**Six-axis industrial arm training station**

**Who and why**
- We equip and run technician training centres. Trainees must learn on a full-size, floor-mounted production arm, and on a separate electrical bench beside it.
- The bench teaches motor control, PLCs, safety circuits and pneumatics.
- Volume: 60 stations a year.

**The arm**
- Payload 165 kg, its centre up to 300 mm beyond the tool flange and 150 mm off the flange's axis.
- Reach at least 2,400 mm from the base's turning axis to the wrist centre, all round the base with no blind sector.
- Every axis at least 40°/s with full load at full reach.
- Repeatability ±0.5 mm.
- If the control fails, the three main axes must be stopped mechanically against full drive.

**The bench**
- Rolls through a door 1,400 mm wide and 2,200 mm high.
- Worktop 800 to 1,000 mm high, carrying 1,000 N anywhere; 30 kg of tools stored below, with room for feet.
- The terminals that trainees wire carry 24 V only.
- One stop button halts bench and arm.

**Must fit**
- Tool flange to ISO 9409-1-125-6-M10.
- Two 12 mm air lines and an 8-core tool cable available at the elbow.
- Our existing controller cabinet: 400 V servo supplies, 90 V brakes, two-channel stop chain.
- Bench supply: 230 V and 6 bar air.

**Surroundings and rules**
- Indoor hall, grinding dust.
- ISO 10218-1 and EN 60204-1.
- Whole station under 1,600 kg, without the controller.

**Cost and making**
- Works cost at most €70,000, without the controller.
- Made by a machine builder with a jobbing foundry. No money for dies or moulds; two fitters and one 2 t crane assemble it.

# The design

**What the load asks of each axis**

The payload weighs 165 × 9.81 = 1,619 N. With 215 mm from J5 to the flange, its centre lies 515 mm ahead of J5 and 150 mm off the axis, a lever of 536 mm. J4 and J5 must each hold 870 N m plus the wrist's own weight, and J6 holds 1,619 × 0.15 = 243 N m.

At J3 the lever is 1.836 m, so the load asks 2,970 N m. The forearm and wrist add an estimated 1,300 N m. At J2, gravity reaches roughly 10 kN m at full stretch. J1 carries no gravity moment, only inertia.

**Links, and where the weight sits**

The shoulder stands 312 mm ahead of J1. The lower arm is 1,075 mm, and the forearm 1,280 mm with a 225 mm offset. With the lower arm 76° forward, the wrist centre reaches 312 + 1,043 + 1,300 = 2,655 mm. At the required 2,400 mm the elbow is still bent, so the arm is not working at its straight-line limit.

Motors in the wrist would shorten the drives. But three 11 kg motors there add 33 × 9.81 × 1.28 = 414 N m to J3, which has only about 110 to spare. They go above the elbow. For the same reason the forearm is aluminium: in iron it would be about 21 kg heavier and add some 130 N m.

**Springs for the shoulder**

A counterweight giving 5,300 N m at 0.6 m would weigh 900 kg and break the mass limit. A drive without help would need about twice the J2 reducer's 5,390 N m. A spring balancer weighs about 107 kg.

Its rod pulls on a pin 175 mm from J2, and its trunnions lie 610 mm behind the axis. With the arm upright, all three are in line, so the springs help from either side. Four nests of two springs give about 14 kN upright and 30 kN at full reach: 30 × 0.175 = 5.3 kN m. The hardest pose is then part-way down, around 45°, where the springs are less compressed. It leaves an estimated 5,300 N m for J2.

**Drives and play**

J2 needs 5,300 N m × 0.70 rad/s / 0.85 = 4.4 kW at 40°/s, so the three main axes share one 5.5 kW motor type. It holds 30 N m to 1,750 rpm. Through 217:1 that gives 5,530 N m at 48°/s, and the reducer limits it to 5,390. J3 has the same ratio and a 4,410 N m reducer. J1 has 160:1 and 3,136 N m.

The wrist axes share a 2.7 kW, 12 N m motor, with reducers rated at 1,000, 1,000 and 500 N m.

All reducers are bought cycloidal units that contain the joint's main bearings. Except at J2 and J3, our own gears stand before them, so the reducer divides their play. At J1, 0.24 mm of tooth play on a 111 mm radius, divided by 47.5, moves the flange 0.13 mm at 2,870 mm.

J3's output is held by twelve M16 screws: 12 × 130 kN × 0.12 × 85 mm = 15.9 kN m of friction, against a peak of 11.0, or 13.3 from the motor's full 72 N m, which the reducer's maker must allow for an emergency stop, or a larger reducer must go in.

**Three drives through a slim forearm**

Three concentric shafts run down the forearm, 2.5 mm clear of each other. The outer turns J4's hollow reducer. The other two turn bevel pairs in the wrist's neck, then spur trains along one side. A fork round the tilting body would need a second bearing arm, so the wrist is one-sided.

The price is coupling: J5's motor also follows J4, and J6's follows both. The controller must compensate. The neck sees an estimated 80 MPa, reversed as J4 turns, so the wrist housing is ductile iron.

**A full turn, and hard stops**

A fixed 50 mm dog against a 62 mm stop at 256 mm radius would cost about 25° of turn. Instead a pawl on the turret swings 30° to either side before it holds, so J1 turns 180° each way and stops at about 182°. With the control failed, J1's full drive loads it with 9,780 / 0.256 = 38 kN. Those 9,780 N m are above the J1 reducer's peak of 2.5 × 3,136 = 7,840, so the same holds for it.

J2 and J3 have replaceable steel posts with urethane buffers. The worst under steady load is J3: drive and gravity together give 17.6 kN m on a 160 mm lever, or 110 kN. That bends a 50 mm post to about 585 MPa, so the posts are 42CrMo4, which yields at about 650. The blow comes on top: at 110°/s the load alone brings ½ × 165 × (1.836 × 1.93)² = 1,040 J, or 77 kN more over all 13.5 mm of urethane. That would probably bend the post for good. J2's posts face even more, ½ × 165 × (2.88 × 1.93)² = 2,550 J, and J1's pawl has no buffer: all three axes need soft, long buffers.

**Castings and gears at sixty a year**

Sand casting needs only patterns and cores, and makes hollow links with their gear rooms in one piece. Weldments would need many plates, stress relief and leak-tight seams. Base, turret, lower arm, balancer case, elbow and wrist housings are ductile iron; forearm and tilting body are A356. Most machined faces get 4 mm of stock, and the stop lugs are cored so that they freeze with the walls around them. The lower arm's 15 mm walls see about 30 MPa with J2 stalled.

Gears are 16MnCr5, cut, case-hardened and ground only in the bore. Grinding the flanks outside would cost more. Noise and wear stay open: tooth life has to be worked out, and grinding priced.

**Cables that twist**

The harness rises through J1 in an 80 mm acetal-lined tube, with 1,090 mm loose between clamps to take the twist. It loops past the shoulder, runs inside the lower arm and loops again at the elbow. The air lines and tool cable end there on a bracket. No wire enters the wrist. The elbow loop bends tightly over J3's 224°, so it is a wearing part; its bend radius and life are still to be worked out.

**The bench**

Slotted 40 × 40 aluminium profile is sawn and screwed, and takes new devices anywhere; a welded frame would need drilling each time. MDF panels in the slots square it. A 3 mm steel plate above the worktop carries the electrical devices, with mains in the top two rows and only 24 V and signals on the terminal strip. The stop button works a safety relay, which drops two contactors in series, the 24 V of gear motor and valves, and two contacts for the arm's stop chain. The air valves are of 5/3 type, on two relays each, and vent both sides of their cylinders when unpowered; 5/2 valves would keep the pressure, and the cylinders might run back. The flow control throttles only the air going in, so that it doesn't hold up the venting.

The worktop is 25 mm board spanning 1,060 mm. A 500 mm strip under 1,000 N sees 265,000 / 52,100 = 5 MPa; MDF this thick breaks at about 18.

The bench weighs an estimated 60 + 71 + 43 + 41 = 215 kg: profiles, boards, steel plates, and devices with castors and small parts. The castors are rated at 250 kg. On small ones for 80 kg, which would make the bench 10 kg lighter, 1,000 N midway along an edge would put about 102 kg on each of two, and above one leg about 153 kg on one. With the tools, a load on the overhanging corner and a floor that leaves the bench on two diagonal legs, one bears up to 102 × 1.13 + (215 + 30) / 2 = 238 kg. Each is screwed to a 10 mm steel plate, which is held by the leg's end and the side rail.

**Building and servicing it**

Base, J1 reducer, turret and lower arm are stacked by crane; even the whole arm, 1,385 − 215 = 1,170 kg, is within its 2 t. The balancer is closed in a press, and the wrist is built and shimmed aside, so two fitters can work in parallel. Wrist motors 1 and 2 take their pinions by hand, clamped by an end screw; nothing is pressed onto a motor shaft. Gear rooms have grease nipples and outlets, and gauge holes at each joint set its zero.

**Check against the brief**

- Payload: to be tested. J2 needs an estimated 5,300 of 5,390 N m and J3 4,300 of 4,410, margins of 2 to 3% on estimated weights; if the weighed parts exceed them, larger reducers are needed. J4 and J5 need 870 of 1,000, plus the wrist's own weight. J6 meets it, 243 of 500.
- Reach: met, 2,655 mm. All-round work: met, 360°.
- Speed: the slowest axes, J2 and J3, give rated torque at 48°/s; to be tested with the payload.
- Mechanical stops: missed until the buffers of J1, J2 and J3 and the reducers of J1 and J3 are settled. Repeatability, dust sealing and both standards: to be tested, after adding the reducers' own play to the teeth's. The bench will fail on dust, as its 230 V devices, PLC and relays stand open: they need a dust-tight housing, with the heat inside worked out.
- Mass: to be worked out. The station as modelled weighs an estimated 1,385 kg, which leaves 215 kg for the housing and at least 2π × 3.17 = 20 m of fence.
- Door: met without the housing, 2,050 of 2,200 mm high and about 1,300 of 1,400 mm deep over swung castors; the housing must fit too. Worktop height: met, 950 mm of 800 to 1,000.
- Worktop load: not shown. The bench must be weighed and the board's creep worked out. An estimated 238 of 250 kg on the worst castor leaves room for a housing of only 2 × 12 = 24 kg; a heavier one needs stronger castors.
- Tool storage and foot room: met; the shelf sees about 2 of MDF's 20 MPa and starts 370 mm behind the worktop's edge.
- 24 V terminals, tool flange, elbow services and supplies: met in the layout.
- Single stop button: met in the layout, as the cylinders lose their air when their valves lose the 24 V. How far a moving rod or spinning disc still runs on is to be tested, and so is the stop chain with the cabinet.
- Cost: not costed; prices for all parts and labour must be set against the €70,000. Two motor types for the arm, sand castings and unground flanks serve it.

The bench's nearest corner stands 2.92 m from J1. That clears the bare flange at 2.87 m, but not a long tool, nor the rated load with its centre at 3.17 m. Safety beside the arm is therefore missed: the station must include a fence round the arm, its gate wired into the stop chain, with the bench outside; its distance, weight and cost have to be worked out. Casting edges, sawn profile ends and the device plate's slots are deburred by hand.

I have yet to put the housing, the fence and the new buffers into the model below, and its release waits for them and for the reducers of J1 and J3.

design.py (build123d, millimetres) builds the pieces and their assembly, and ends with product, the parts list, where each made piece names the folder of its shop programs. Part 1 of 6:

FILE: design.py
"""Six-axis 165 kg industrial arm with its electrical training bench."""
import math
from collections import namedtuple
from functools import cache
from itertools import pairwise

from build123d import *


# ---------------------------------------------------------------- skeleton
SHOULDER_X, SHOULDER_Z = -312, 670
ARM_LENGTH, ELBOW_OFFSET, FOREARM_REACH, FLANGE_REACH = 1075, 225, 1280, 215
SWING, LEAN, RISE, TILT = 12, 30.5, 18.5, 42
SHOULDER, ELBOW_AT, CENTRE = (SHOULDER_X, SHOULDER_Z), (0, ARM_LENGTH), (0, 0)

# ---------------------------------------------------------------- fits and stock sizes
STOCK = 4  # machining stock on castings
LEAD_IN = 0.5
PRESS, LIGHT_PRESS, SLIP = 0.02, 0.012, 0.04  # added to, or taken off, the shaft; a gear that shares a bearing's seat is bored PRESS under
N7, H9 = -0.02, 0.1  # on the seats of outer rings, and on milled pilots
G6, D10 = 0.02, 0.07  # on the bore and the keyway of a hub that slides onto a motor's shaft
PITCH = {3: 0.5, 4: 0.7, 5: 0.8, 6: 1, 8: 1.25, 10: 1.5, 12: 1.75, 16: 2, 24: 2}
CLEAR = {3: 3.4, 4: 4.5, 5: 5.5, 6: 6.6, 8: 9, 10: 11, 12: 13.5, 16: 17.5, 20: 24}
HEAD = {3: 5.5, 4: 7, 5: 8.5, 6: 10, 8: 13, 10: 16, 12: 18, 16: 24, 20: 30}  # ISO 4762
SOCKET = {3: 2.5, 4: 3, 5: 4, 6: 5, 8: 6, 10: 8, 12: 10, 16: 14, 20: 17}
Key = namedtuple("Key", "width high sunk roof")  # a parallel key, and its depth in shaft and hub
K5, K6, K10 = Key(5, 5, 3, 2.3), Key(6, 6, 3.5, 2.8), Key(10, 8, 5, 3.3)  # DIN 6885-1, for shafts of 12 to 17, 17 to 22 and 30 to 38
K10_LOW, K16_LOW = Key(10, 6, 3.7, 2.4), Key(16, 7, 4.7, 2.4)  # DIN 6885-3, for tubes of 30 to 38 and 50 to 58
WASHERS = {6: (6.4, 12, 1.6), 8: (8.4, 16, 1.6), 10: (10.5, 20, 2)}  # ISO 7089, 300 HV
SHIM, END_FLOAT = 0.5, 0.1  # shims are picked at assembly, from 0.2 to 0.8, to set each bevel pair and each shaft's float
DOWEL, DOWEL_LENGTH, DOWEL_SUNK = 8, 20, 12
DIAMOND_HEAD, DIAMOND_LAND = 7.96, 1.5  # so a diamond pin takes up 0.1 each way in the distance of its holes
SHEET, THICK, BEND_R, GLAND_HOLE = 3, 6, 6, 16.3  # covers are SHEET, brackets and tapped plates THICK
SET_SCREW, PLUG, RING_THICK = (6, 8), (8, 8), 0.8
CUT = Mode.SUBTRACT


# ---------------------------------------------------------------- drawing aids
def point(way, level, spot=CENTRE):
    """The point at level along the axis of way ("+Y"), with spot as its two other coordinates."""
    k = "XYZ".index(way[1])
    return (*spot[:k], level, *spot[k:])


def sign(way):
    return int(way[0] + "1")


def facing(way, level=0, spot=CENTRE):
    return Plane(point(way, level, spot), (0, 1, 0) if way[1] == "X" else (1, 0, 0), point(way, sign(way)))


def on(way, level=0, spot=CENTRE, turn=0):
    return facing(way, level, spot).location * Rot(0, 0, turn)


def polar(radius, angle, about=CENTRE):
    return about[0] + radius * math.cos(math.radians(angle)), about[1] + radius * math.sin(math.radians(angle))


def heading(start, end):
    return math.degrees(math.atan2(end[1] - start[1], end[0] - start[0]))


def ring(d, angles, about=CENTRE):
    """Spots on a pitch circle: at the given angles, or so many, evenly spaced astride the axes."""
    if isinstance(angles, int):
        angles = [360 * (k + 0.5) / angles for k in range(angles)]
    return [polar(d / 2, a, about) for a in angles]


def grid(us, vs):
    return [(u, v) for u in us for v in vs]


def both(half, middle=0):
    return middle - half, middle + half


def corners(width, height, about=CENTRE):
    return grid(both(width / 2, about[0]), both(height / 2, about[1]))


def outline(*points):
    """A sketch through (u, v) or (u, v, corner radius)."""
    with BuildSketch() as sketch:
        with BuildLine():
            Polyline([p[:2] for p in points], close=True)
        make_face()
        for u, v, radius in (p for p in points if len(p) == 3):
            fillet(sketch.vertices().sort_by_distance((u, v, 0))[0], radius)
    return sketch.sketch


def panel(width, height, radius=0, *spots):
    with BuildSketch() as sketch, Locations(*(spots or [CENTRE])):
        RectangleRounded(width, height, radius) if radius else Rectangle(width, height)
    return sketch.sketch


def discs(d, *spots):
    with BuildSketch() as sketch, Locations(*(spots or [CENTRE])):
        Circle(d / 2)
    return sketch.sketch


def hexagon(across_flats):
    with BuildSketch() as sketch:
        RegularPolygon(across_flats / 2, 6, major_radius=False)
    return sketch.sketch


def prism(sketch, axis, start, end, edge=0, draft=0):
    """The sketch extruded along X, Y or Z; edge rounds both ends, or the far end of a drafted one."""
    plane = facing({"X": "+X", "Y": "-Y", "Z": "+Z"}[axis], start)
    along = Vector(point("+" + axis, end - start)).normalized()
    with BuildPart() as part:
        extrude(plane * sketch, abs(end - start), dir=along, taper=draft)
        if edge:
            rims = part.edges().group_by(Axis((0, 0, 0), along))
            fillet(rims[-1] if draft else rims[0] + rims[-1], edge)
    return part.part


def pad(sketch, axis, start, end, edge=0, draft=0):
    add(prism(sketch, axis, start, end, edge, draft))


def pocket(sketch, axis, start, end, edge=0):
    add(prism(sketch, axis, start, end, edge), mode=CUT)


def turned(*profile):
    with BuildPart() as part:
        revolve(Plane.XZ * outline(*profile), Axis.Z)
    return part.part


def spin(*profile, axis="Z", at=CENTRE, mode=Mode.ADD):
    """Revolves (radius, coordinate along the axis[, corner radius]) about X, Y or Z through at."""
    add(on("+" + axis, 0, at) * turned(*profile), mode=mode)


def steps(*rows, inside=False):
    """A turned contour of (diameter, from, to) rows, with a lead-in at both ends."""
    points = [(d / 2, z) for d, start, end in rows for z in (start, end)]
    (r0, z0), (r1, z1), c = points[0], points[-1], LEAD_IN if inside else -LEAD_IN
    return [(r0 + c, z0), (r0, z0 + LEAD_IN), *points[1:-1], (r1, z1 - LEAD_IN), (r1 + c, z1)]


Round = namedtuple("Round", "outside inside", defaults=[()])  # contours of a turned piece, z rising


def bored(*rows):
    return steps(*rows, inside=True)


def turn(shape):
    axis = [(0, shape.outside[0][1]), (0, shape.outside[-1][1])]
    spin(*shape.outside, *reversed(shape.inside or axis))


# A machined feature: way is the outward normal of its face, level that face's coordinate, cored the opening that is there before.
Feature = namedtuple("Feature", "kind way level spots size depth cored", defaults=[0, 0])


def faced(way, level, spots, size, cored=0):
    return Feature("face", way, level, spots, size, 0, cored)


def seat(way, level, spots, d, depth, cored=0):
    return Feature("seat", way, level, spots, d, depth, cored)


def sunk(way, level, spots, d, depth, cored=0):
    return Feature("sink", way, level, spots, d, depth, cored)


def spotted(way, level, spots, d, depth):
    return Feature("spot", way, level, spots, d, depth)


def drilled(way, level, spots, d, depth):
    return Feature("drill", way, level, spots, d, depth)


def reamed(way, level, spots, d, depth):
    return Feature("ream", way, level, spots, d, depth)


def tapped(way, level, spots, d, depth):
    return Feature("tap", way, level, spots, d, depth)


def dowelled(way, level, *spots):
    return reamed(way, level, list(spots), DOWEL, DOWEL_SUNK)


def gauge_hole(way, level, spot):
    """Each axis has one on either side: a gauge pinned in both sets the axis to its zero"""
    return reamed(way, level, [spot], 6, 8)


def tap_drill(d, depth):
    return round(d - PITCH[d] + 0.01, 1), depth + 3 * PITCH[d]


@cache
def room_of(kind, size, depth):
    if kind == "face":
        return prism(panel(*size) if isinstance(size, tuple) else discs(size), "Z", 0, STOCK + 2)
    r = size / 2
    if kind == "tap":
        core, deep = tap_drill(size, depth)
        return turned((0, 0), (r, 0), (r, -depth), (core / 2, -depth), (core / 2, -deep), (0, -deep))
    mouth = [(r + LEAD_IN, 0), (r, -LEAD_IN)] if kind == "seat" else [(r, 0)]
    return turned((0, 0), *mouth, (r, -depth), (0, -depth))


def machine(features):
    add([on(f.way, f.level, spot) * room_of(f.kind, f.size, f.depth) for f in features for spot in f.spots], mode=CUT)


def keyway(bore, start, end, key):
    roof = bore / 2 + key.roof
    pocket(panel(roof, key.width, 0, (roof / 2, 0)), "Z", start, end)


def sliding(key):
    """The keyway of a hub that goes over the key in a bought unit's shaft: DIN 6885, D10."""
    return key._replace(width=key.width + D10)


def key_seat(d, z, key, length):
    with BuildSketch(facing("+X", d / 2 - key.sunk, (0, z))) as slot:
        SlotOverall(length, key.width, rotation=90)
    extrude(slot.sketch, key.high, mode=CUT)


def set_screw_holes(shape, *zs, way="-Y"):
    """Tapped across a hub, square to its keyway or, from +X, into it; a wide hub is drilled clear down to the thread."""
    bore, hub, spots = shape.inside[-2][0], shape.outside[-2][0], grid([0], zs)
    mouth = min(hub, bore + 12)
    return [*[drilled(way, sign(way) * hub, spots, CLEAR[SET_SCREW[0]], hub - mouth)] * (hub > mouth),
            tapped(way, sign(way) * mouth, spots, SET_SCREW[0], mouth - bore + 2)]


def fitted_key(d, start, end, key):
    pad(panel(key.high, key.width - SLIP, 0, (d / 2 - key.sunk + key.high / 2, 0)), "Z", start, end)


# ---------------------------------------------------------------- reducers (made to order) and motors: bought; sizes and ratings are estimates
# Output face at z = 0, looking along +z; the case's flange lies from front to back behind it.
Reducer = namedtuple("Reducer", "d body pilot output front back length case_pcd case_screw case_angles "
                                "out_pcd out_screw out_angles sleeve bore ratio kg torque dowel")
J1_ANGLES = (-165, -150, -135, -105, -90, -75, -60, -45, -30, 15, 30, 45, 127, 142)
KIDNEYS = (60, 180, 300)
R1 = Reducer(440, 370, 370, 330, 120, 150, 160, 410, 12, J1_ANGLES, 270, 16, 12, 150, 106, 47.5, 80, 3136, (135, 0))
R2 = Reducer(370, 324, 324, 280, 45, 75, 155, 348, 12, 16, 220, 16,
             tuple(k + a for k in KIDNEYS for a in (-24, -8, 8, 24)), 54, 0, 217, 74, 5390, (110, 0))
R3 = Reducer(296, 250, 250, 220, 45, 75, 142, 274, 12, 12, 170, 16,
             tuple(k + a for k in (90, 210, 330) for a in (-30, -10, 10, 30)), 54, 0, 217, 49, 4410, (0, -85))
R4 = Reducer(196, 157, 150, 140, 68, 93, 103, 178, 8, 12, 124, 10, (71, 90, 109, 170, 190, 251, 270, 289), 72, 44, 66, 13, 1000, (62, 0))
R5 = Reducer(196, 157, 150, 140, 17, 37, 75, 178, 8, 12, 118, 10, 8, 44, 24, 27, 10, 1000, (59, 0))
R6 = Reducer(159, 124, 124, 108, 35, 55, 85, 142, 8, 8, 58, 10, 8, 28, 0, 33, 7, 500, (45, 0))

# A motor holds its rated torque from standstill up to its rated speed, and its rated power from there to its top speed
Motor = namedtuple("Motor", "square flange body cap pilot pcd screw shaft reach key kg rated peak name")
BIG = Motor(174, 18, 300, 75, 114.3, 200, 12, 35, 79, K10, 29, 30, 72,
            "AC servo motor 400 V 5.5 kW, 30 Nm to 1750 rpm, top speed 4000 rpm, 90 V brake, absolute encoder")
SMALL = Motor(130, 14, 205, 50, 110, 145, 8, 22, 40, K6, 11, 12, 29,
              "AC servo motor 400 V 2.7 kW, 12 Nm to 2150 rpm, top speed 3000 rpm, 90 V brake, absolute encoder")
SHAFT_SHOULDER = 6  # ahead of a motor's flange
POWER_SIDE, SIGNAL_SIDE, SOCKET_RISE, SOCKET_LENGTH = -14, 18, 18, 45  # the angled sockets on a motor's back


def race(r):
    """Inner and outer radius of a reducer's main bearings, their width, and where each begins."""
    width = r.length // 8
    return r.output / 2 - (r.output - r.out_pcd - r.out_screw) / 8, r.output / 2 + 2, width, (-18 - width, 3 - r.length)


def flipped(spots):
    return [(u, -v) for u, v in spots]


def make_reducer_case(r):
    _, outer, width, rows = race(r)
    body, pilot, bore = (r.body - SLIP) / 2, (r.pilot - SLIP) / 2, r.output / 2 + 0.1
    tail = [(pilot, -r.back - 10), (pilot - 5, -r.back - 10), (pilot - 5, -r.length)] if r in (R2, R3) else [(pilot, -r.length)]
    with BuildPart() as case:
        spin((bore, -8), (body, -8), (body, -r.front), (r.d / 2, -r.front), (r.d / 2, -r.back), (pilot, -r.back), *tail, (bore, -r.length))
        for start, end in [(-15, -8), *((z, z + width) for z in rows)]:
            pocket(discs(2 * outer), "Z", start, end)
        hole = r.case_screw if r is R1 else CLEAR[r.case_screw]
        pocket(discs(hole, *flipped(ring(r.case_pcd, r.case_angles))), "Z", -r.back, -r.front)
    return case.part


J1_GRIP = 62  # the J1 carrier is bolted through
INPUT_COLLAR = -34, -24  # where the input shaft is located in the carrier


def make_reducer_output(r):
    inner, _, width, rows = race(r)
    spots = ring(r.out_pcd, r.out_angles)
    with BuildPart() as carrier:
        turn(Round(steps((r.output - SLIP, -r.length, 0)), bored((r.sleeve + 0.1, -r.length, 0))))
        for z in rows:
            spin((inner, z - 0.03), (r.d, z - 0.03), (r.d, z + width + 0.03), (inner, z + width + 0.03), mode=CUT)
        pocket(discs(r.sleeve + 6.2), "Z", INPUT_COLLAR[0] - 0.05, INPUT_COLLAR[1] + 0.05)
        if r is R1:
            pocket(discs(CLEAR[r.out_screw], *spots), "Z", -r.length, 0)
            pocket(discs(HEAD[r.out_screw] + 3, *spots), "Z", -r.length, -J1_GRIP)
        else:
            pocket(discs(r.out_screw, *spots), "Z", -2 * r.out_screw, 0)
        pocket(discs(DOWEL + PRESS, r.dowel), "Z", DOWEL_SUNK - DOWEL_LENGTH - 1, 0)
        if r is R4:
            pocket(discs(r.sleeve + 4), "Z", -B35.width - 4, 0)
            spin(((B35.d + N7) / 2, 0), ((B35.d + N7) / 2, -B35.width), (27, -B35.width), (27, -B35.width - 4),
                 (r.sleeve / 2 + 2, -B35.width - 4), (r.sleeve / 2 + 2, 0))
    return carrier.part


@cache
def make_reducer_bearing(r):
    inner, outer, width, _ = race(r)
    with BuildPart() as bearing:
        turn(Round(steps((2 * outer, 0, width)), bored((2 * inner + 0.06, 0, width))))
    return bearing.part


def make_reducer_seal(r):
    with BuildPart() as seal:
        spin((r.output / 2, -15), (r.output / 2 + 2, -15), (r.output / 2 + 2, -8), (r.output / 2 + 0.6, -8))
    return seal.part


def make_reducer_input(r):
    with BuildPart() as shaft:
        pad(discs(r.sleeve), "Z", -r.length, INPUT_COLLAR[0])
        pad(discs(r.sleeve + 6), "Z", *INPUT_COLLAR)
        if r is R1:
            top = DECK_Z - CENTRE_GEAR_Z - GEAR_PILOT
            pad(discs(r.sleeve - SLIP), "Z", top, -r.length)
            pocket(discs(8, *CENTRE_GEAR_SPOTS), "Z", top, top + 18)
        elif r in (R2, R3):
            motor = J2_FACE - J2_MOTOR_Y if r is R2 else J3_FACE - J3_MOTOR_Y
            pad(discs(r.sleeve), "Z", motor + 12, -r.length)
            pocket(discs(BIG.shaft + SLIP), "Z", motor, motor + BIG.reach + 2)
            keyway(BIG.shaft, motor, motor + BIG.reach + 2, sliding(BIG.key))
        elif r is R4:
            pocket(discs(B55.bore), "Z", -r.length, J4_ENGAGED + 1 - r.length)
            keyway(B55.bore, -r.length, J4_ENGAGED - r.length, K16_LOW)
        else:
            d, tight, key, end, shoulder = (35, PRESS, K10_LOW, J5_FACE - SLEEVE_END, J5_FACE - J5_TRAIN_Y) if r is R5 else \
                (20, LIGHT_PRESS, K6, J6_FACE + MITRE.front, J6_FACE + MITRE.back)
            pad(discs(r.sleeve), "Z", shoulder, -r.length)
            pad(discs(d + tight), "Z", end, shoulder)
            fitted_key(d, end + 1, shoulder - 1, key) if r is R5 else key_seat(*J6_INPUT_KEY)
        if r.bore:
            pocket(discs(r.bore), "Z", -2 * r.length, 0)
    return shaft.part


@cache
def make_motor_stator(m):
    half, cut = m.square / 2, m.pcd / 2 ** 0.5 - m.square / 2 - HEAD[m.screw]
    with BuildPart() as stator:
        pad(panel(m.square, m.square, 10), "Z", -m.flange, 0)
        pad(outline(*[(*p, 5) for p in ((half, -cut), (half, cut), (cut, half), (-cut, half), (-half, cut), (-half, -cut),
                                        (-cut, -half), (cut, -half))]), "Z", -m.body, -m.flange)
        pad(discs(m.pilot - SLIP), "Z", 0, 4)
        for z in (-0.2 * m.body, -0.7 * m.body):  # seams of the end shields
            spin((half - 1.5, z), (m.square, z), (m.square, z - 3), (half - 1.5, z - 3), mode=CUT)
        for x, d in ((POWER_SIDE, 27), (SIGNAL_SIDE, 16)):
            pad(panel(d - 3, SOCKET_RISE + 4, 0, (x, half + SOCKET_RISE / 2 - 2)), "Z", 3 - m.body, 28 - m.body)
            pad(discs(d, (x, half + SOCKET_RISE)), "Z", 1 - m.body, SOCKET_LENGTH - m.body)
        pocket(discs(CLEAR[m.screw], *ring(m.pcd, 4)), "Z", -m.flange, 0)
        pocket(discs(m.shaft + 0.1), "Z", -m.body, 4)
        pocket(discs(m.shaft + 5.1), "Z", -0.15 * m.body, 4)
        pocket(discs(0.55 * m.square + 1), "Z", -0.68 * m.body - 0.1, -0.15 * m.body + 0.1)
        pocket(discs(0.75 * m.square), "Z", -m.body, -0.78 * m.body)
    return stator.part


@cache
def make_motor_rotor(m):
    with BuildPart() as rotor:
        turn(Round(steps((m.shaft, -m.body - 20, -0.68 * m.body), (0.55 * m.square, -0.68 * m.body, -0.15 * m.body),
                         (m.shaft + 5, -0.15 * m.body, SHAFT_SHOULDER), (m.shaft, SHAFT_SHOULDER, m.reach))))
        fitted_key(m.shaft, m.reach * 0.3, m.reach * 0.95, m.key)
        pocket(discs(m.screw), "Z", m.reach - 2.5 * m.screw, m.reach)  # DIN 332 D
    return rotor.part


@cache
def make_motor_brake(m):
    with BuildPart() as brake:
        turn(Round(steps((0.75 * m.square, -m.body, -0.78 * m.body)), bored((m.shaft + 0.1, -m.body, -0.78 * m.body))))
    return brake.part


@cache
def make_motor_encoder(m):
    with BuildPart() as cap:
        spin((0, -m.body), (0.42 * m.square, -m.body), (0.36 * m.square, -m.body - m.cap, 14), (0, -m.body - m.cap))
        pocket(discs(m.shaft + 1), "Z", -m.body - 22, -m.body)
    return cap.part


# ---------------------------------------------------------------- standard parts
Bearing = namedtuple("Bearing", "bore d width")
B17, B20, B35, B55 = Bearing(17, 35, 10), Bearing(20, 42, 12), Bearing(35, 62, 14), Bearing(55, 90, 18)  # 6003, 6004, 6007, 6011
N17, N35 = Bearing(17, 23, 12), Bearing(35, 42, 12)  # HK1712, HK3512
T17, T20 = Bearing(17, 30, 4), Bearing(20, 35, 4)  # AXK1730 and AXK2035, each between its two AS washers
TUBE_SEAL, SHAFT_SEAL = Bearing(100, 120, 12), Bearing(55, 90, 10)  # DIN 3760
CIRCLIP, BEARING_CLIP = Bearing(32.3, 39, 1.5), Bearing(33, 41, 1.5)  # DIN 471, for 34 and 35


@cache
def make_bearing_ring(b, inner):
    split = b.bore + 0.38 * (b.d - b.bore)
    bore, d = (b.bore, split) if inner else (split + 0.5, b.d)
    with BuildPart() as part:
        turn(Round(steps((d, 0, b.width)), bored((bore, 0, b.width))))
    return part.part


def sleeve(b, tight=0.0, play=0.0):
    return Round(steps((b.d + tight, 0, b.width)), bored((b.bore + play, 0, b.width)))


@cache
def make_needle_bearing(b):
    with BuildPart() as part:
        turn(sleeve(b, 2 * PRESS, SLIP))
    return part.part


def make_circlip(b):
    with BuildPart() as clip:
        pad(discs(b.d), "Z", -b.width, 0)
        pocket(discs(b.bore), "Z", -b.width, 0)
        pocket(panel(10, 5, 0, (-b.d / 2, 0)), "Z", -b.width, 0)
    return clip.part


@cache
def make_washer(bore, d, thick):
    with BuildPart() as washer:
        pad(discs(d) - discs(bore), "Z", 0, thick)
    return washer.part


def make_shim(bore, d):
    return make_washer(bore + 0.1, d, SHIM)


def make_thrust_bearing(b):
    return make_washer(b.bore + 0.1, b.d, b.width)


def make_toothed_washer(d):
    with BuildPart() as washer:  # DIN 6798 A, pressed flat
        pad(discs(2 * d) - discs(d + 0.3), "Z", 0, RING_THICK)
    return washer.part


def make_seal(b):
    bore, r, width = b.bore / 2, b.d / 2, b.width
    with BuildPart() as seal:
        spin((r, 0), (r, width), (bore + 1, width), (bore, 3), (bore + 2, 2), (bore + 3, width - 3), (r - 2, width - 3), (r - 2, 0))
    return seal.part


@cache
def make_screw(standard, d, length):
    r, tip = d / 2, [(d / 2 - 0.5, -length), (d / 2, 0.5 - length)]
    if standard == "ISO4762":
        high, key, head = d, SOCKET[d], [(HEAD[d] / 2, 0), (HEAD[d] / 2, 0.9 * d), (HEAD[d] / 2 - 0.1 * d, d)]
    elif standard == "ISO7380":
        high, key, wide = 0.55 * d, 0.62 * d, 0.875 * d
        head = [(wide, 0), (0.9 * wide, 0.4 * high), (0.42 * wide, high)]
    else:
        high, key, tip = 0.83 * d, 0.5 * d, [(0.1 * d, -length), (r, 0.8 * d - length)]
        head = [(0.95 * d, 0), (0.95 * d, 0.48 * d), (0.63 * d, high)]
    with BuildPart() as screw:
        spin((0, -length), *tip, (r, 0), *head, (0, high))
        pocket(hexagon(key), "Z", 0.45 * high, high)
    return screw.part


@cache
def make_set_screw(d, length):
    with BuildPart() as screw:
        spin((0, -length), (d / 2 - 0.6, -length), (d / 2, 0.6 - length), (d / 2, 0), (0, 0))
        pocket(hexagon(d / 2), "Z", -0.4 * length, 0)
    return screw.part


@cache
def make_dowel():
    with BuildPart() as dowel:
        turn(Round(steps((DOWEL, 0, DOWEL_LENGTH))))
    return dowel.part


@cache
def make_diamond_pin():
    """Clocks a piece that a pilot or dowel locates; it is relieved along x, which points at that one"""
    r, half, neck = DIAMOND_HEAD / 2, DIAMOND_LAND / 2, DOWEL_SUNK - LEAD_IN
    land = math.sqrt(r * r - half * half)
    with BuildPart() as pin:
        turn(Round(steps((DOWEL, 0, neck), (DIAMOND_HEAD, neck, DOWEL_LENGTH))))
        for side in (-1, 1):
            relief = [(side * half, land), (side * half, DOWEL), (side * DOWEL, DOWEL)]
            pocket(outline((side * (r - 1), 0), *relief, *flipped(relief[::-1])), "Z", neck, DOWEL_LENGTH)
    return pin.part


@cache
def make_grease_nipple():
    with BuildPart() as nipple:  # DIN 71412 A, M8
        spin((0, -6), (4, -6), (4, 0), (3, 6), (2.2, 8), (3.2, 10), (2, 12), (0, 12))
        pad(hexagon(11), "Z", 0, 4)
    return nipple.part


# ---------------------------------------------------------------- gears
# The flanks stay as cut and case-hardened, and only the bores are ground
Gear = namedtuple("Gear", "module teeth width")
BACKLASH = 0.12
CENTRE_GEAR, J1_PINION = Gear(3, 74, 28), Gear(3, 22, 31)
TRANSFER_WHEEL, TRANSFER_PINION = Gear(2.5, 72, 18), Gear(2.5, 40, 20)
TRAIN_WIDTH = 16
TRAIN_PINION, IDLER, TRAIN_WHEEL = (Gear(2, teeth, TRAIN_WIDTH) for teeth in (30, 33, 74))
Bevel = namedtuple("Bevel", "module teeth face front back")  # front and back: from the apex, the back behind its shim
MITRE, SMALL_MITRE = Bevel(4, 19, 12, 32, 72), Bevel(3, 15, 9, 18, 40)


def tip_d(gear):
    return gear.module * (gear.teeth + 2)


def centres(a, b):
    return a.module * (a.teeth + b.teeth) / 2


def meshed(angle, a, b, toward):
    """How far gear b is turned to mesh with a, which is turned by angle and sees b in the direction toward."""
    return toward + 180 + 180 / b.teeth - (angle - toward) * a.teeth / b.teeth


def flank(module, teeth):
    """(radius, half angle of the tooth gap) at root, start of the involute, middle and tip; 20 degrees."""
    pitch = module * teeth / 2
    base, root = pitch * math.cos(math.radians(20)), pitch - 1.25 * module

    def half_gap(r):
        roll, at_pitch = math.acos(min(base / r, 1)), math.radians(20)
        return math.degrees(math.pi / 2 / teeth + BACKLASH / 2 / pitch + math.tan(roll) - roll - math.tan(at_pitch) + at_pitch)

    start, end = max(base, root + 0.2 * module), pitch + module
    return [(r, half_gap(r)) for r in (root, start, (start + end) / 2 - 0.15 * module, end)]


def tooth_gap(module, teeth):
    left, right = ([polar(r, side * a) for r, a in flank(module, teeth)] for side in (1, -1))
    with BuildSketch() as gap:
        with BuildLine():
            ThreePointArc(*left[1:])
            ThreePointArc(*right[1:])
            Polyline(left[1], left[0], right[0], right[1])
            Polyline(left[3], *[(u + module, v * 1.3) for u, v in (left[3], right[3])], right[3])
        make_face()
    return gap.sketch


def toothed(gear):
    """The outline of a spur gear, with a tooth on +x."""
    edges, step = [], 360 / gear.teeth
    for k in range(gear.teeth):
        down, up = ([polar(r, (k + 0.5) * step + side * a) for r, a in flank(gear.module, gear.teeth)] for side in (-1, 1))
        r, a = flank(gear.module, gear.teeth)[-1]
        edges += [Edge.make_three_point_arc(*down[:0:-1]), *(Edge.make_line(*ends) for ends in pairwise((down[1], down[0], up[0], up[1]))),
                  Edge.make_three_point_arc(*up[1:]), Edge.make_line(up[-1], polar(r, (k + 1.5) * step - a))]
    return Face(Wire(edges))


def blank(gear, bore, hub=None, length=None, edge=LEAD_IN):
    rim = [(tip_d(gear) / 2, 0), (tip_d(gear) / 2, gear.width)]
    boss = [(hub / 2, gear.width), (hub / 2, length - edge), (hub / 2 - edge, length)] if hub else []
    return Round(rim + boss, bore if isinstance(bore, list) else bored((bore, 0, length or gear.width)))


def spur(gear, shape):
    length = shape.outside[-1][1]
    extrude(toothed(gear), gear.width, dir=(0, 0, 1))
    if length > gear.width:
        spin((0, gear.width), *shape.outside[2:], (0, length))
    spin((0, 0), *shape.inside, (0, length), mode=CUT)


def keyed_gear(gear, shape, key, features=()):
    with BuildPart() as part:
        spur(gear, shape)
        keyway(2 * shape.inside[-2][0], 0, shape.outside[-1][1], key)
        if features:
            machine(features)
    return part.part


# A motor's pinion slides onto the shaft by hand; a cap and a screw in the shaft's end clamp it against the shoulder
CAP_THICK = 6


def cap_seat(m, length):
    return length + SHAFT_SHOULDER - m.reach - 1


def pinion_blank(gear, m, hub, length):
    return blank(gear, bored((m.shaft + 8, 0, cap_seat(m, length)), (m.shaft + G6, cap_seat(m, length), length)), hub, length)


PINION_CAP, WRIST_PINION_CAP = (Round(steps((m.shaft + 7.5, 0, CAP_THICK)), grid([CLEAR[m.screw] / 2], (0, CAP_THICK))) for m in (BIG, SMALL))


def on_cone(bevel, share, height):
    """(radius, z) of a point height above the 45 degree pitch cone at its big end, drawn toward the apex to share."""
    r, lift = bevel.module * bevel.teeth / 2, height / 2 ** 0.5
    return share * (r + lift), share * (r - lift)


def toe_share(bevel):
    return 1 - bevel.face / (bevel.module * bevel.teeth / 2 ** 0.5)


def bevel_blank(bevel, bore, hub):
    toe, heel, rim = on_cone(bevel, toe_share(bevel), bevel.module), on_cone(bevel, 1, bevel.module), on_cone(bevel, 1, -2 * bevel.module)
    return Round([toe, heel, rim, (hub / 2, rim[1]), *steps((hub, 0, bevel.back - SHIM))[2:]],
                 [(toe[0] - 0.5, toe[1]), (toe[0] + toe[1] - bevel.front - 0.5, bevel.front), *bored((bore, bevel.front, bevel.back - SHIM))])


def bevel_gear(bevel, shape, key):
    """Straight mitre teeth: the gap of the equivalent spur gear on the back cone, running to the apex."""
    cone = bevel.module * bevel.teeth
    gap = tooth_gap(bevel.module, bevel.teeth * 2 ** 0.5)
    ends = [Plane((0, 0, share * cone), (1, 0, -1), (1, 0, 1)) * scale(gap, share, about=(0, 0, 0)) for share in (toe_share(bevel) - 0.08, 1.05)]
    cutter = loft(ends, ruled=True)
    with BuildPart() as part:
        turn(shape)
        with PolarLocations(0, bevel.teeth, 180 / bevel.teeth):
            add(cutter, mode=CUT)
        keyway(2 * shape.inside[-2][0], 0, bevel.back, key)
    return part.part


# ---------------------------------------------------------------- cable saddles and small covers
BUNDLES, SADDLE_SPAN, SADDLE_SIZE = {"Wide saddle": 44, "Cable saddle": 38}, 56, (72, 24, 48)
HATCH, HATCH_OPENING, HATCH_SCREWS = (124, 84), (88, 56), (108, 66)


def saddle_spots(at, turn=0):
    return ring(SADDLE_SPAN, (turn, turn + 180), at)


SADDLE_FEATURES = [drilled("+Z", SADDLE_SIZE[2], saddle_spots(CENTRE), CLEAR[6], SADDLE_SIZE[2])]


def saddle_section(name):
    half, r, high = SADDLE_SIZE[0] / 2, BUNDLES[name] / 2, SADDLE_SIZE[2]
    return outline((-half, 0), (-r, 0), (-r, 2 * r, r - 1), (r, 2 * r, r - 1), (r, 0), (half, 0), (half, high, 2), (-half, high, 2))


@cache
def make_saddle(name):
    with BuildPart() as saddle:
        pad(saddle_section(name), "Y", *both(SADDLE_SIZE[1] / 2))
        machine(SADDLE_FEATURES)
    return saddle.part


@cache
def make_hatch():
    with BuildPart() as hatch:
        pad(panel(*HATCH, 14), "Z", 0, SHEET)
        pocket(discs(CLEAR[5], *corners(*HATCH_SCREWS)), "Z", 0, SHEET)
    return hatch.part


# ---------------------------------------------------------------- base
FOOT, FOOT_HIGH, DRUM_R, DRUM_TOP, DECK_Z, CELLAR_Z = 660, 36, 226, 246, 130, 100
ANCHORS, ANCHOR_Z = corners(540, 390) + corners(390, 540), 32
TOE_Y, TOE_HIGH, TOE_HATCH_Z, STEP_Z = 385, 100, 50, 140
BOX_X, BOX_Y, DUCT_X, DUCT_Y, BOX_TOP, BOX_FLOOR = (335, 465), 205, 232, 130, 184, 14
BOX_MIDDLE = (sum(BOX_X) / 2, 90)
LID_SPOTS = grid([BOX_X[0] + 16, BOX_X[1] - 16], both(BOX_Y - 16)) + grid([DUCT_X + 22], both(DUCT_Y - 12))
PLATE_SIZE, PLATE_SPOTS = (300, 124), corners(280, 104)
BATTERY_SPOTS = corners(84, 104)
J1_STOP_Y, TONGUE = -256, 100  # the stop's tongue lies in a slot across its pad
J1_STOP_SPOTS = grid(both(84), [J1_STOP_Y])
TUBE_FLANGE, TUBE_Z = 150, DECK_Z - 16
TUBE_SPOTS = ring(128, 4)
FLOOR_COVER, FLOOR_COVER_Z, FLOOR_COVER_SPOTS = 464, 9, ring(446, 4)  # shuts the cellar, and keeps the harness off the floor
BASE_SADDLE, BASE_EARTH, BASE_PAD_Z = (280, 0), (380, -70), 24
BOARD_SIZE, BOARD_AT, BOARD_THICK, STANDOFF = (70, 100), (398, 118), 1.6, 10
BOARD_PATTERN = 60, 90
BOARD_HOLES, BOARD_POSTS = corners(*BOARD_PATTERN), corners(*BOARD_PATTERN, BOARD_AT)
BOARD_PLUGS = [*grid((-22, 9.5), (-16, 0, 16)), (-8, -40), (-1.25, 42)]  # pin 1 of the six encoders', the controller's and the battery's
BASE_FEATURES = [
    faced("-Z", 0, [(50, 0)], (880, 820)),
    sunk("-Z", 0, [CENTRE], FLOOR_COVER + 2, FLOOR_COVER_Z, 420),
    tapped("-Z", FLOOR_COVER_Z, FLOOR_COVER_SPOTS, 5, 12),
    faced("+Z", DECK_Z + 5, [CENTRE], 352, 92),
    seat("+Z", DECK_Z + 5, [CENTRE], R1.output + H9, 5, 92),
    seat("+Z", DECK_Z, [CENTRE], TUBE_FLANGE + H9, DECK_Z - TUBE_Z, 92),
    faced("+Z", BOX_TOP, [(DUCT_X + 125, 0)], (250, 430)),
    faced("+Z", STEP_Z, [(0, J1_STOP_Y)], (230, 44)),
    *[faced("+Z", STEP_Z - k * STOCK, [(0, J1_STOP_Y - 4)], (TONGUE, 52, 10)) for k in (1, 2)],
    faced("+Z", BASE_PAD_Z, [BASE_SADDLE], (30, 80)),
    spotted("+Z", BASE_PAD_Z + STOCK, [*BOARD_POSTS, BASE_EARTH], 16, STOCK),
    sunk("+Z", FOOT_HIGH, ANCHORS, 44, FOOT_HIGH - ANCHOR_Z),
    faced("+X", BOX_X[1], [(0, BOX_MIDDLE[1])], (430, 200)),
    faced("-Y", -BOX_Y, [(BOX_X[0] + 71, BOX_MIDDLE[1])], (150, 210)),
    *[faced(way, sign(way) * TOE_Y, [(0, TOE_HATCH_Z)], (160, 120)) for way in ("-Y", "+Y")],
    drilled("+Z", ANCHOR_Z, ANCHORS, CLEAR[20], ANCHOR_Z + 3),
    tapped("+Z", DECK_Z, ring(R1.out_pcd, R1.out_angles), 16, 35),
    dowelled("+Z", DECK_Z, R1.dowel),
    gauge_hole("-X", -DRUM_R - LEAD_IN, (0, DRUM_TOP - 20)),
    tapped("-Y", -DUCT_Y, [(290, 70)], 8, 10),  # for the site's earth lead
    tapped("+Z", TUBE_Z, TUBE_SPOTS, 6, 17),
    tapped("+Z", BOX_TOP, LID_SPOTS, 5, 12),
    tapped("+Z", STEP_Z, J1_STOP_SPOTS, 10, 20),
    tapped("+Z", BASE_PAD_Z, saddle_spots(BASE_SADDLE, 90), 6, 15),
    tapped("+Z", BASE_PAD_Z, BOARD_POSTS, 3, 8),
    tapped("+Z", BASE_PAD_Z, [BASE_EARTH], 5, 12),
    tapped("+X", BOX_X[1], corners(280, 104, (0, BOX_MIDDLE[1])), 5, 11),
    tapped("-Y", -BOX_Y, corners(84, 104, BOX_MIDDLE), 4, 10),
    drilled("-Y", -BOX_Y, [BOX_MIDDLE], 16, 26),
    *[tapped(way, sign(way) * TOE_Y, corners(*HATCH_SCREWS, (0, TOE_HATCH_Z)), 5, 12) for way in ("-Y", "+Y")],
]


def box_plan(inset, start, radius, stock=0):
    """The T of cable duct and connector box, seen from above."""
    side = [(start, DUCT_Y - inset), (BOX_X[0] + inset, DUCT_Y - inset), (BOX_X[0] + inset, BOX_Y - inset + stock),
            (BOX_X[1] - inset + stock, BOX_Y - inset + stock)]
    return outline(*[(x, y, radius) for x, y in flipped(side) + side[::-1]])


@cache
def base_form():
    with BuildPart() as form:
        pad(panel(FOOT, FOOT, 105), "Z", -STOCK, FOOT_HIGH, 6, draft=3)
        spin((0, -STOCK), (DRUM_R + 26, -STOCK), (DRUM_R + 24, FOOT_HIGH - 2), (DRUM_R + 4, FOOT_HIGH + 8, 20), (DRUM_R, DRUM_TOP, 5), (0, DRUM_TOP))
        pad(panel(144, 2 * (TOE_Y + STOCK), 8), "Z", -STOCK, TOE_HIGH, 5, draft=1.2)
        pad(panel(236, 580, 24), "Z", -STOCK, STEP_Z - 20, 10, draft=2)
        pad(panel(212, 36, 8, (0, J1_STOP_Y)), "Z", TOE_HIGH, STEP_Z + STOCK, draft=3)
        pad(panel(260, 190, 50, (-245, 0)), "Z", -STOCK, 104, 14, draft=16)
        pad(box_plan(0, 120, 14, STOCK + 1.5), "Z", -STOCK, BOX_TOP + STOCK, draft=1.1)
    return form.part


@cache
def base_rooms():
    with BuildPart() as rooms:  # the reducer's well, the cellar under it and the cable ways
        spin((0, -STOCK), (212, -STOCK), (205, CELLAR_Z, 16), (46, CELLAR_Z, 8), (46, DECK_Z + 9), (172, DECK_Z + 9), (178, DECK_Z - 4),
             (204, DECK_Z - 4, 8), (206, DRUM_TOP), (0, DRUM_TOP))
        pad(panel(*HATCH_OPENING, 12, (0, TOE_HATCH_Z)), "Y", *both(TOE_Y + 10))
        pad(panel(196, 536, 20), "Z", 20, 94, 10)
        pad(panel(170, 120, 30, (-245, 0)), "Z", 20, 84, 14)
        pad(box_plan(20, DUCT_X + 10, 12), "Z", BOX_FLOOR, BOX_TOP + STOCK)
        pad(panel(180, 78, 16, (0, BOX_FLOOR + 41)), "X", 150, DUCT_X + 30)
        pad(panel(250, 92, 12, (0, BOX_MIDDLE[1])), "X", BOX_X[1] - 30, BOX_X[1] + 10)
        pocket(panel(28, 76, 6, BASE_SADDLE), "Z", 0, BASE_PAD_Z + STOCK)
        pocket(discs(14, *BOARD_POSTS, BASE_EARTH), "Z", 0, BASE_PAD_Z + STOCK)
    return rooms.part


def make_base():
    with BuildPart() as base:
        add(base_form())
        add(base_rooms(), mode=CUT)
        machine(BASE_FEATURES)
    return base.part


def make_floor_cover():
    with BuildPart() as cover:
        pad(discs(FLOOR_COVER), "Z", 0, SHEET)
        pocket(discs(CLEAR[5], *FLOOR_COVER_SPOTS), "Z", 0, SHEET)
    return cover.part


def make_box_lid():
    with BuildPart() as lid:
        pad(box_plan(2, DUCT_X + 2, 12), "Z", 0, SHEET)
        pocket(discs(CLEAR[5], *LID_SPOTS), "Z", 0, SHEET)
    return lid.part


INLETS, INLET_SIZE = [(0, 0), (-85, 0)], (35, 81)  # power and signal: cut-outs for size 16B housings
AIR_INLETS, TOOL_INLET, UNION_SHANK = grid([-42.5], both(20)), (48, -30), 18  # the tool's two air lines and its cable
INLET_SCREWS, INLET_FLANGE, INLET_DEEP = (32, 103), 5, 13


def make_connector_plate():
    with BuildPart() as plate:
        pad(panel(*PLATE_SIZE, 8), "Z", 0, THICK)
        pocket(discs(CLEAR[5], *PLATE_SPOTS), "Z", 0, THICK)
        pocket(panel(INLET_SIZE[0] + 1, INLET_SIZE[1] + 1, 2, *INLETS), "Z", 0, THICK)
        pocket(discs(GLAND_HOLE, *AIR_INLETS, TOOL_INLET), "Z", 0, THICK)
        machine(PLATE_FEATURES)
    return plate.part


@cache
def make_air_union():
    with BuildPart() as union:
        spin((4, -UNION_SHANK), (8, -UNION_SHANK), (8, 0), (9.5, 0), (9.5, 16), (6, 16), (6, 0), (4, 0))
        pad(hexagon(21) - discs(12), "Z", 0, 6)
    return union.part


@cache
def make_tool_socket():
    with BuildPart() as socket:
        spin((0, -UNION_SHANK), (8, -UNION_SHANK), (8, 0), (7.5, 0), (7.5, 14), (6, 14), (6, 5), (0, 5))
        pad(hexagon(19), "Z", 0, 4)
    return socket.part


PLATE_FEATURES = [tapped("+Z", THICK, [spot for at in INLETS for spot in corners(*INLET_SCREWS, at)], 4, THICK + 2)]


@cache
def make_inlet():
    with BuildPart() as inlet:
        pad(panel(44, 113, 4), "Z", 0, INLET_FLANGE)
        pad(panel(43, 93, 5), "Z", INLET_FLANGE, 28)
        pad(panel(*INLET_SIZE, 3), "Z", -INLET_DEEP, 0)
        pad(panel(56, 50, 3), "Z", 10, 16)
        pocket(panel(*INLET_SIZE, 3), "Z", 14, 28)
        pocket(discs(CLEAR[4], *corners(*INLET_SCREWS)), "Z", 0, INLET_FLANGE)
    return inlet.part


def make_battery_box():
    with BuildPart() as box:
        pad(panel(102, 122, 5), "Z", 0, 4)
        pad(panel(100, 90, 5), "Z", 4, 22)
        pad(panel(70, 120, 5), "Z", 4, 22)
        pad(discs(12, *grid(both(38), [0])), "Z", 22, 25)
        pocket(discs(CLEAR[4], *BATTERY_SPOTS), "Z", 0, 4)
    return box.part


def make_encoder_board():
    with BuildPart() as board:  # joins the six encoder cables to the signal inlet and the battery
        pad(panel(*BOARD_SIZE), "Z", 0, BOARD_THICK)
        pocket(discs(3.2, *BOARD_HOLES), "Z", 0, BOARD_THICK)
    return board.part


@cache
def make_standoff():
    with BuildPart() as standoff:
        pad(hexagon(5.5), "Z", 0, STANDOFF)
        pad(discs(3), "Z", -6, 0)
        pocket(discs(3), "Z", 3, STANDOFF)
    return standoff.part


J1_STOP_THICK, J1_STOP_BAR, J1_STOP_HIGH, J1_STOP_X, J1_STOP_WIDE = 25, 20, 80, -29, 62
J1_STOP_FEATURES = [drilled("+Y", J1_STOP_BAR, [(x, J1_STOP_THICK / 2) for x, _ in J1_STOP_SPOTS], CLEAR[10], J1_STOP_BAR + 2)]


def make_j1_stop():
    (left, right), tongue, deep = both(J1_STOP_WIDE / 2, J1_STOP_X), TONGUE / 2 - 0.2, LEAD_IN - 2 * STOCK
    with BuildPart() as stop:  # the turret's pawl meets it
        pad(outline((102, 0), (102, J1_STOP_BAR, 4), (right, J1_STOP_BAR, 8), (right, J1_STOP_HIGH, 8), (left, J1_STOP_HIGH, 8), (left, J1_STOP_BAR, 8),
                    (-102, J1_STOP_BAR, 4), (-102, 0), (-tongue, 0), (-tongue, deep), (tongue, deep), (tongue, 0)), "Z", 0, J1_STOP_THICK)
        machine(J1_STOP_FEATURES)
    return stop.part


CABLE_TUBE = Round(steps((TUBE_FLANGE - SLIP, 0, 8), (TUBE_SEAL.bore, 8, 246)), [(47, 0), (44, 4), (44, 242), (47, 246)])
CABLE_TUBE_FEATURES = [drilled("-Z", 0, TUBE_SPOTS, CLEAR[6], 9)]


def make_cable_tube():
    with BuildPart() as tube:
        turn(CABLE_TUBE)
        machine(CABLE_TUBE_FEATURES)
    return tube.part


# Keeps the harness off the steel, at both mouths too
TUBE_LINER = Round(steps((87.5, -18, 209), (88.1, 212, 246), (98, 246, 254)), [(42.5, -18), (41, -16), (40, -10), (40, 244), (41.5, 250), (45, 254)])


def make_tube_liner():
    with BuildPart() as liner:
        turn(TUBE_LINER)
    return liner.part


# ---------------------------------------------------------------- J1 gears
CENTRE_GEAR_Z, GEAR_PILOT, CENTRE_GEAR_SPOTS = 295, 3, ring(128, 6)
J1_MOTOR_AT, J1_MOTOR_Z, J1_PINION_Z = (0, centres(CENTRE_GEAR, J1_PINION)), 420, 294
CENTRE_GEAR_BLANK = blank(CENTRE_GEAR, bored((R1.sleeve, 0, GEAR_PILOT), (R1.bore, GEAR_PILOT, CENTRE_GEAR.width)))
CENTRE_GEAR_FEATURES = [drilled("+Z", CENTRE_GEAR.width, CENTRE_GEAR_SPOTS, CLEAR[8], CENTRE_GEAR.width)]
J1_PINION_LENGTH = J1_MOTOR_Z - SHAFT_SHOULDER - J1_PINION_Z
J1_PINION_BLANK = pinion_blank(J1_PINION, BIG, 56, J1_PINION_LENGTH)


def make_centre_gear():
    with BuildPart() as gear:
        spur(CENTRE_GEAR, CENTRE_GEAR_BLANK)
        machine(CENTRE_GEAR_FEATURES)
    return gear.part


def make_j1_pinion():
    return keyed_gear(J1_PINION, J1_PINION_BLANK, sliding(BIG.key))


def make_pinion_cap():
    with BuildPart() as cap:
        turn(PINION_CAP)
    return cap.part


# ---------------------------------------------------------------- turret
TURRET_Z, SEAL_Z, FLOOR_Z, TURRET_R = DECK_Z + R1.back, 335, 352, 232
J2_FACE, CHEEK_BACK, J2_MOTOR_Y = -90, 97, 125  # the reducer's output face, the cheek's far face and the motor's flange
CHEEK_Y, CHEEK_R = J2_FACE + R2.back, 204
LEVER, ANCHOR = 175, 610  # balancer pin and trunnions from the shoulder axis
TRUNNION, BALANCER_Y, CHEEKS = (SHOULDER_X + ANCHOR, SHOULDER_Z), -175, (137, 170)  # cheeks: inner and outer face from the balancer's middle
TRUNNION_PCD, TRUNNION_SHANK = 112, 50
# The stops of J2 and J3 are posts sunk in lugs; a dog meets a post's buffer about a degree past the axis's range
STOP_D, STOP_LENGTH, STOP_SUNK, STOP_FLOOR, STOP_LUG, BUFFER = 50, 78, 80, 10, 84, Bearing(45, 72, 32)
STOP_CORE = STOP_D - 2 * STOCK  # the lugs are cored, so that they freeze with the walls round them
J2_BACK, J2_FORWARD, STOP_RADIUS, J2_DOG, J2_MEETS = 60, 76, 232, 123, 17.5
J2_STOPS = ring(2 * STOP_RADIUS, (J2_DOG + J2_FORWARD + J2_MEETS, J2_DOG - J2_BACK - J2_MEETS), SHOULDER)
# J1's pawl hangs opposite the base's stop, which swings it against a horn: so J1 turns 180 degrees each way, and is stopped at 182
PAWL_PLAY = 1.5  # along its pin: the plate comes up to 1 over its thickness
PAWL_AT, PAWL_Y, PAWL_WIDE, PAWL_LENGTH, PAWL_SWING = (-J1_STOP_X, 335), -J1_STOP_Y - (J1_STOP_THICK + PAWL_PLAY) / 2, 50, 138, 30
PAWL_BORE, PAWL_SHANK, PAWL_SUNK, RIB_Z = 25, 22, 35, TURRET_Z + 4
FLOOR_SADDLE, FLOOR_SADDLE_Z, PAD_Z = (-100, -215), 392, FLOOR_Z + 3
FLOOR_EDGE, GUARD_SPOTS = -341, grid((-150, -60), [-315])
(J1_OUTLET, J1_NIPPLE), (J2_OUTLET, J2_NIPPLE) = grid(both(90), [-90]), grid([SHOULDER_X], both(125, SHOULDER_Z))  # for grease

TURRET_FEATURES = [
    faced("-Z", TURRET_Z, [CENTRE], 2 * TURRET_R + 6, R1.pilot - 8),
    seat("-Z", TURRET_Z, [CENTRE], R1.pilot + H9, 12, R1.pilot - 8),
    seat("-Z", SEAL_Z, [CENTRE], TUBE_SEAL.d, TUBE_SEAL.width, 106),
    faced("+Z", J1_MOTOR_Z, [J1_MOTOR_AT], (180, 180)),
    seat("+Z", J1_MOTOR_Z, [J1_MOTOR_AT], BIG.pilot + H9, 8, 106),
    faced("+Z", FLOOR_SADDLE_Z, [FLOOR_SADDLE], (84, 36)),
    faced("+Z", PAD_Z, GUARD_SPOTS, 36),
    spotted("+Z", FLOOR_Z, ring(R1.case_pcd, J1_ANGLES), 22, 14),
    sunk("+Z", FLOOR_Z, [J1_NIPPLE], 22, 2),
    faced("-Y", CHEEK_Y, [SHOULDER], 2 * CHEEK_R + 6, R2.pilot - 8),
    faced("-Y", CHEEK_Y, J2_STOPS, STOP_LUG + 8),
    seat("-Y", CHEEK_Y, J2_STOPS, STOP_D, STOP_SUNK),
    seat("-Y", CHEEK_Y, [SHOULDER], R2.pilot + H9, 12, R2.pilot - 8),
    faced("+Y", J2_MOTOR_Y, [SHOULDER], (184, 184)),
    seat("+Y", J2_MOTOR_Y, [SHOULDER], BIG.pilot + H9, 8, 106),
    sunk("+Y", CHEEK_BACK, [J2_NIPPLE], 22, 2),
    spotted("+Y", CHEEK_Y + STOP_SUNK + STOP_FLOOR + 2, J2_STOPS, 22, 2),
    faced("+Y", PAWL_Y, [PAWL_AT], PAWL_WIDE + 8),
    *[feature for way in ("-Y", "+Y") for y in [BALANCER_Y + sign(way) * CHEEKS[1]] for feature in (
        faced(way, y, [TRUNNION], 150, 42), seat(way, y, [TRUNNION], TRUNNION_SHANK, 35, 42),
        tapped(way, y, ring(TRUNNION_PCD, 6, TRUNNION), 8, 18))],
    drilled("+Z", FLOOR_Z - 14, ring(R1.case_pcd, J1_ANGLES), CLEAR[12], 60),
    tapped("+Z", J1_MOTOR_Z, ring(BIG.pcd, 4, J1_MOTOR_AT), 12, 30),
    tapped("+Z", FLOOR_SADDLE_Z, saddle_spots(FLOOR_SADDLE), 6, 15),
    tapped("+Z", PAD_Z, GUARD_SPOTS, 8, 16),
    tapped("+Z", FLOOR_Z - 2, [J1_NIPPLE], 8, 23),
    tapped("+Z", FLOOR_Z, [J1_OUTLET], 8, 25),
    tapped("-Y", CHEEK_Y, ring(R2.case_pcd, R2.case_angles, SHOULDER), 12, 24),
    drilled("-Y", CHEEK_Y + STOP_SUNK, J2_STOPS, CLEAR[12], STOP_FLOOR + 1),
    tapped("-Y", FLOOR_EDGE, grid((-135, -75, 165), [318]), 12, 16),  # for the transport brackets
    tapped("-Y", FLOOR_EDGE - 1, [(207, 560)], 10, 16),
    reamed("+Y", PAWL_Y, [PAWL_AT], PAWL_SHANK, PAWL_SUNK + 2),
    gauge_hole("-X", -TURRET_R, (0, TURRET_Z + 20)),
    gauge_hole("-X", SHOULDER_X - CHEEK_R - 78, (CHEEK_Y + 19, SHOULDER_Z)),
    tapped("+Y", J2_MOTOR_Y, ring(BIG.pcd, 4, SHOULDER), 12, 26),
    tapped("+Y", CHEEK_BACK - 2, [J2_NIPPLE], 8, 25),
    tapped("+Y", CHEEK_BACK, [J2_OUTLET], 8, 27),
]


def pawl_horn(side):
    """What the pawl lies against when it has swung to that side."""
    (x, z), swing = PAWL_AT, math.radians(PAWL_SWING)
    flank = [(x + side * (PAWL_WIDE / 2 / math.cos(swing) + (z - level) * math.tan(swing)), level) for level in (z - 14, RIB_Z)]
    return outline(*flank, (x + side * 95, RIB_Z), (x + side * 95, z - 14))


@cache
def turret_casting():
    near, far = BALANCER_Y - CHEEKS[0], BALANCER_Y + CHEEKS[0]
    with BuildPart() as turret:
        spin((0, TURRET_Z - STOCK), (TURRET_R, TURRET_Z - STOCK), (TURRET_R, FLOOR_Z, 8), (0, FLOOR_Z))
        pad(outline((-318, 78, 10), (-318, -207, 20), (-215, -235, 40), (-178, FLOOR_EDGE, 16), (200, FLOOR_EDGE), (200, 0), (0, 78)), "Z", FLOOR_Z - 28, FLOOR_Z)
        # skirt under the floor's edge; behind it two ribs carry the outer bracket to the ring
        pad(outline((-168, 326), (-150, RIB_Z, 10), (200, RIB_Z), (200, 326)), "Y", FLOOR_EDGE, FLOOR_EDGE + 28)
        pad(panel(28, 220, 0, *grid((10, 186), [FLOOR_EDGE + 110])), "Z", RIB_Z, 326)
        # lug of the pawl
        pad(panel(190, 66, 0, (PAWL_AT[0], RIB_Z + 33)), "Y", 185, PAWL_Y - 4)
        pad(discs(PAWL_WIDE, PAWL_AT), "Y", 200, PAWL_Y + STOCK)
        for side in (-1, 1):
            pad(pawl_horn(side), "Y", PAWL_Y - 6, PAWL_Y + J1_STOP_THICK + 2)
        # shoulder cheek on its pedestal, with the lugs of the two stops
        pad(outline((-305, 326), (-112, 326), (-112, 640), (-490, 580)), "Y", CHEEK_Y + 4, 79, 10)
        pocket(outline((-298, 356, 12), (-136, 356, 12), (-136, 620, 12), (-452, 566, 12)), "Y", CHEEK_Y + 28, 90)
        spin((0, CHEEK_Y - STOCK), (CHEEK_R, CHEEK_Y - STOCK), (CHEEK_R, CHEEK_BACK - 45, 30), (CHEEK_R - 18, CHEEK_BACK, 20), (0, CHEEK_BACK),
             axis="Y", at=SHOULDER)
        pad(discs(STOP_LUG, *J2_STOPS), "Y", CHEEK_Y - STOCK, CHEEK_Y + STOP_SUNK + STOP_FLOOR + 2)
        pocket(discs(STOP_CORE, *J2_STOPS), "Y", CHEEK_Y - STOCK, CHEEK_Y + STOP_SUNK - STOCK)
        pad(panel(96, 66, 8, (SHOULDER_X - CHEEK_R - 30, SHOULDER_Z)), "Y", CHEEK_Y + 6, CHEEK_Y + 32)  # lug of the gauge hole
        pad(panel(178, 178, 20, SHOULDER), "Y", CHEEK_BACK - 6, J2_MOTOR_Y + STOCK)
        # front apron and lifting rib
        pad(outline((-316, 328), (-288, 328), (-376, 454, 6), (-404, 454, 6)), "Y", -200, 0)
        pad(outline((-318, 326), (-165, 326), (-243, 436, 16), (-330, 442, 60), (-410, 460, 8)), "Y", -206, -180, 6)
        pocket(discs(62, (-288, 400)), "Y", -210, -178)
        # balancer brackets and the wall between them
        pad(outline((-30, 326), (195, 326), (304, 360, 10), (312, 570, 80), (352, 630), (236, 704), (34, FLOOR_Z - 1, 80), (-30, FLOOR_Z - 1)),
            "Y", near - 30, near, 8)
        pad(outline((80, 326), (195, 326), (304, 360, 10), (312, 570, 80), (352, 630), (300, 742), (-24, 782, 20), (-24, 640, 40), (80, 520, 60)),
            "Y", far, far + 26, 8)
        pocket(panel(80, 80, 30, (150, 400)), "Y", far - 5, far + 35)
        pad(outline((185, 328), (195, 328), (300, 361), (302, 440), (282, 440), (280, 377, 12), (198, 351), (185, 351)), "Y", near - 10, far + 10)
        for side in (-1, 1):
            inner, outer = BALANCER_Y + side * (CHEEKS[0] - 1), BALANCER_Y + side * (CHEEKS[1] + STOCK)
            spin((0, inner), (75, inner, 6), (75, outer - side * 7), (71, outer), (0, outer), axis="Y", at=TRUNNION)
        pocket(discs(42, TRUNNION), "Y", -400, 50)
        # J1 motor tower and the pads of the floor
        pad(discs(150, J1_MOTOR_AT), "Z", FLOOR_Z - 10, J1_MOTOR_Z - 20)
        pad(panel(176, 176, 20, J1_MOTOR_AT), "Z", J1_MOTOR_Z - 26, J1_MOTOR_Z + STOCK)
        pad(discs(140), "Z", FLOOR_Z - 5, PAD_Z + STOCK)
        pad(discs(32, *GUARD_SPOTS), "Z", FLOOR_Z - 5, PAD_Z + STOCK)
        pad(panel(78, 30, 8, FLOOR_SADDLE), "Z", FLOOR_Z - 5, FLOOR_SADDLE_Z + STOCK)
        # gear rooms
        spin((0, 270), (R1.pilot / 2 - STOCK, 270), (R1.pilot / 2 - STOCK, 330, 6), (53, 336), (53, 370), (0, 370), mode=CUT)
        spin((0, 290), (42, 290), (42, 331), (53, 345), (53, 430), (0, 430), at=J1_MOTOR_AT, mode=CUT)
        spin((0, -30), (R2.pilot / 2 - STOCK, -30), (R2.pilot / 2 - STOCK, -2), (164, 30), (164, CHEEK_BACK - 22, 8), (90, CHEEK_BACK - 22),
             (53, CHEEK_BACK + 2), (53, J2_MOTOR_Y + 10), (0, J2_MOTOR_Y + 10), axis="Y", at=SHOULDER, mode=CUT)
    return turret.part


def make_turret():
    with BuildPart() as turret:
        add(turret_casting())
        machine(TURRET_FEATURES)
    return turret.part


BUFFER_Z = STOP_LENGTH - BUFFER.width
STOP = Round(steps((STOP_D - SLIP, -STOP_SUNK, BUFFER_Z), (BUFFER.bore + 1.5, BUFFER_Z, STOP_LENGTH)))
STOP_FEATURES = [tapped("-Z", -STOP_SUNK, [CENTRE], 12, 20)]
PAWL_FEATURES = [reamed("+Z", J1_STOP_THICK, [CENTRE], PAWL_BORE, J1_STOP_THICK + 2)]
PAWL_JOURNAL = J1_STOP_THICK + PAWL_PLAY
PAWL_PIN = Round(steps((PAWL_SHANK + 2 * PRESS, -PAWL_SUNK, 0), (PAWL_BORE - 2 * SLIP, 0, PAWL_JOURNAL), (36, PAWL_JOURNAL, PAWL_JOURNAL + 5.5)))


@cache
def make_stop():
    with BuildPart() as stop:
        turn(STOP)
        machine(STOP_FEATURES)
    return stop.part


@cache
def make_buffer():
    with BuildPart() as buffer:
        turn(sleeve(BUFFER))
    return buffer.part


def make_stop_pawl():
    half = PAWL_WIDE / 2
    with BuildPart() as pawl:
        pad(discs(PAWL_WIDE) + outline((-half, 0), (-half, -PAWL_LENGTH, 6), (half, -PAWL_LENGTH, 6), (half, 0)), "Z", 0, J1_STOP_THICK)
        machine(PAWL_FEATURES)
    return pawl.part


def make_pawl_pin():
    with BuildPart() as pin:
        turn(PAWL_PIN)
    return pin.part


def bend_between(start, end):
    """The bend of an angle bracket whose foot lies on z = 0 toward +y and whose upright stands on y = 0."""
    with BuildSketch() as quarter:
        with Locations((BEND_R + THICK, BEND_R + THICK)):
            Circle(BEND_R + THICK)
            Circle(BEND_R, mode=CUT)
        Rectangle(BEND_R + THICK, BEND_R + THICK, align=Align.MIN, mode=Mode.INTERSECT)
    pad(quarter.sketch, "X", start, end)


GUARD_Y, GUARD_X, GUARD_FOOT, GUARD_LIP = -351, (-168, -42), 51, 36
GUARD_SADDLE, GUARD_SLOPE = (-172, 112), 40  # on the upright; the harness leaves it so far off plumb
GUARD_FEATURES = [tapped("-Y", 0, saddle_spots(GUARD_SADDLE, GUARD_SLOPE), 6, THICK + 2)]


def make_cable_guard():
    root = BEND_R + THICK
    with BuildPart() as guard:
        pad(outline((GUARD_X[0], root), (GUARD_X[1], root), (GUARD_X[1], GUARD_FOOT, 6), (GUARD_X[0], GUARD_FOOT, 6)), "Z", 0, THICK)
        bend_between(*GUARD_X)
        pad(outline((GUARD_X[0], root), (GUARD_X[1], root), (GUARD_X[1], GUARD_LIP, 4), (-110, GUARD_LIP, 8), (-110, 70, 12), (12, 70, 8), (12, 146, 8),
                    (-150, 150, 8), (-228, 122, 10), (GUARD_X[0], GUARD_LIP)), "Y", 0, THICK)
        pocket(discs(CLEAR[8], *[(x, y - GUARD_Y) for x, y in GUARD_SPOTS]), "Z", 0, THICK)
        machine(GUARD_FEATURES)
    return guard.part
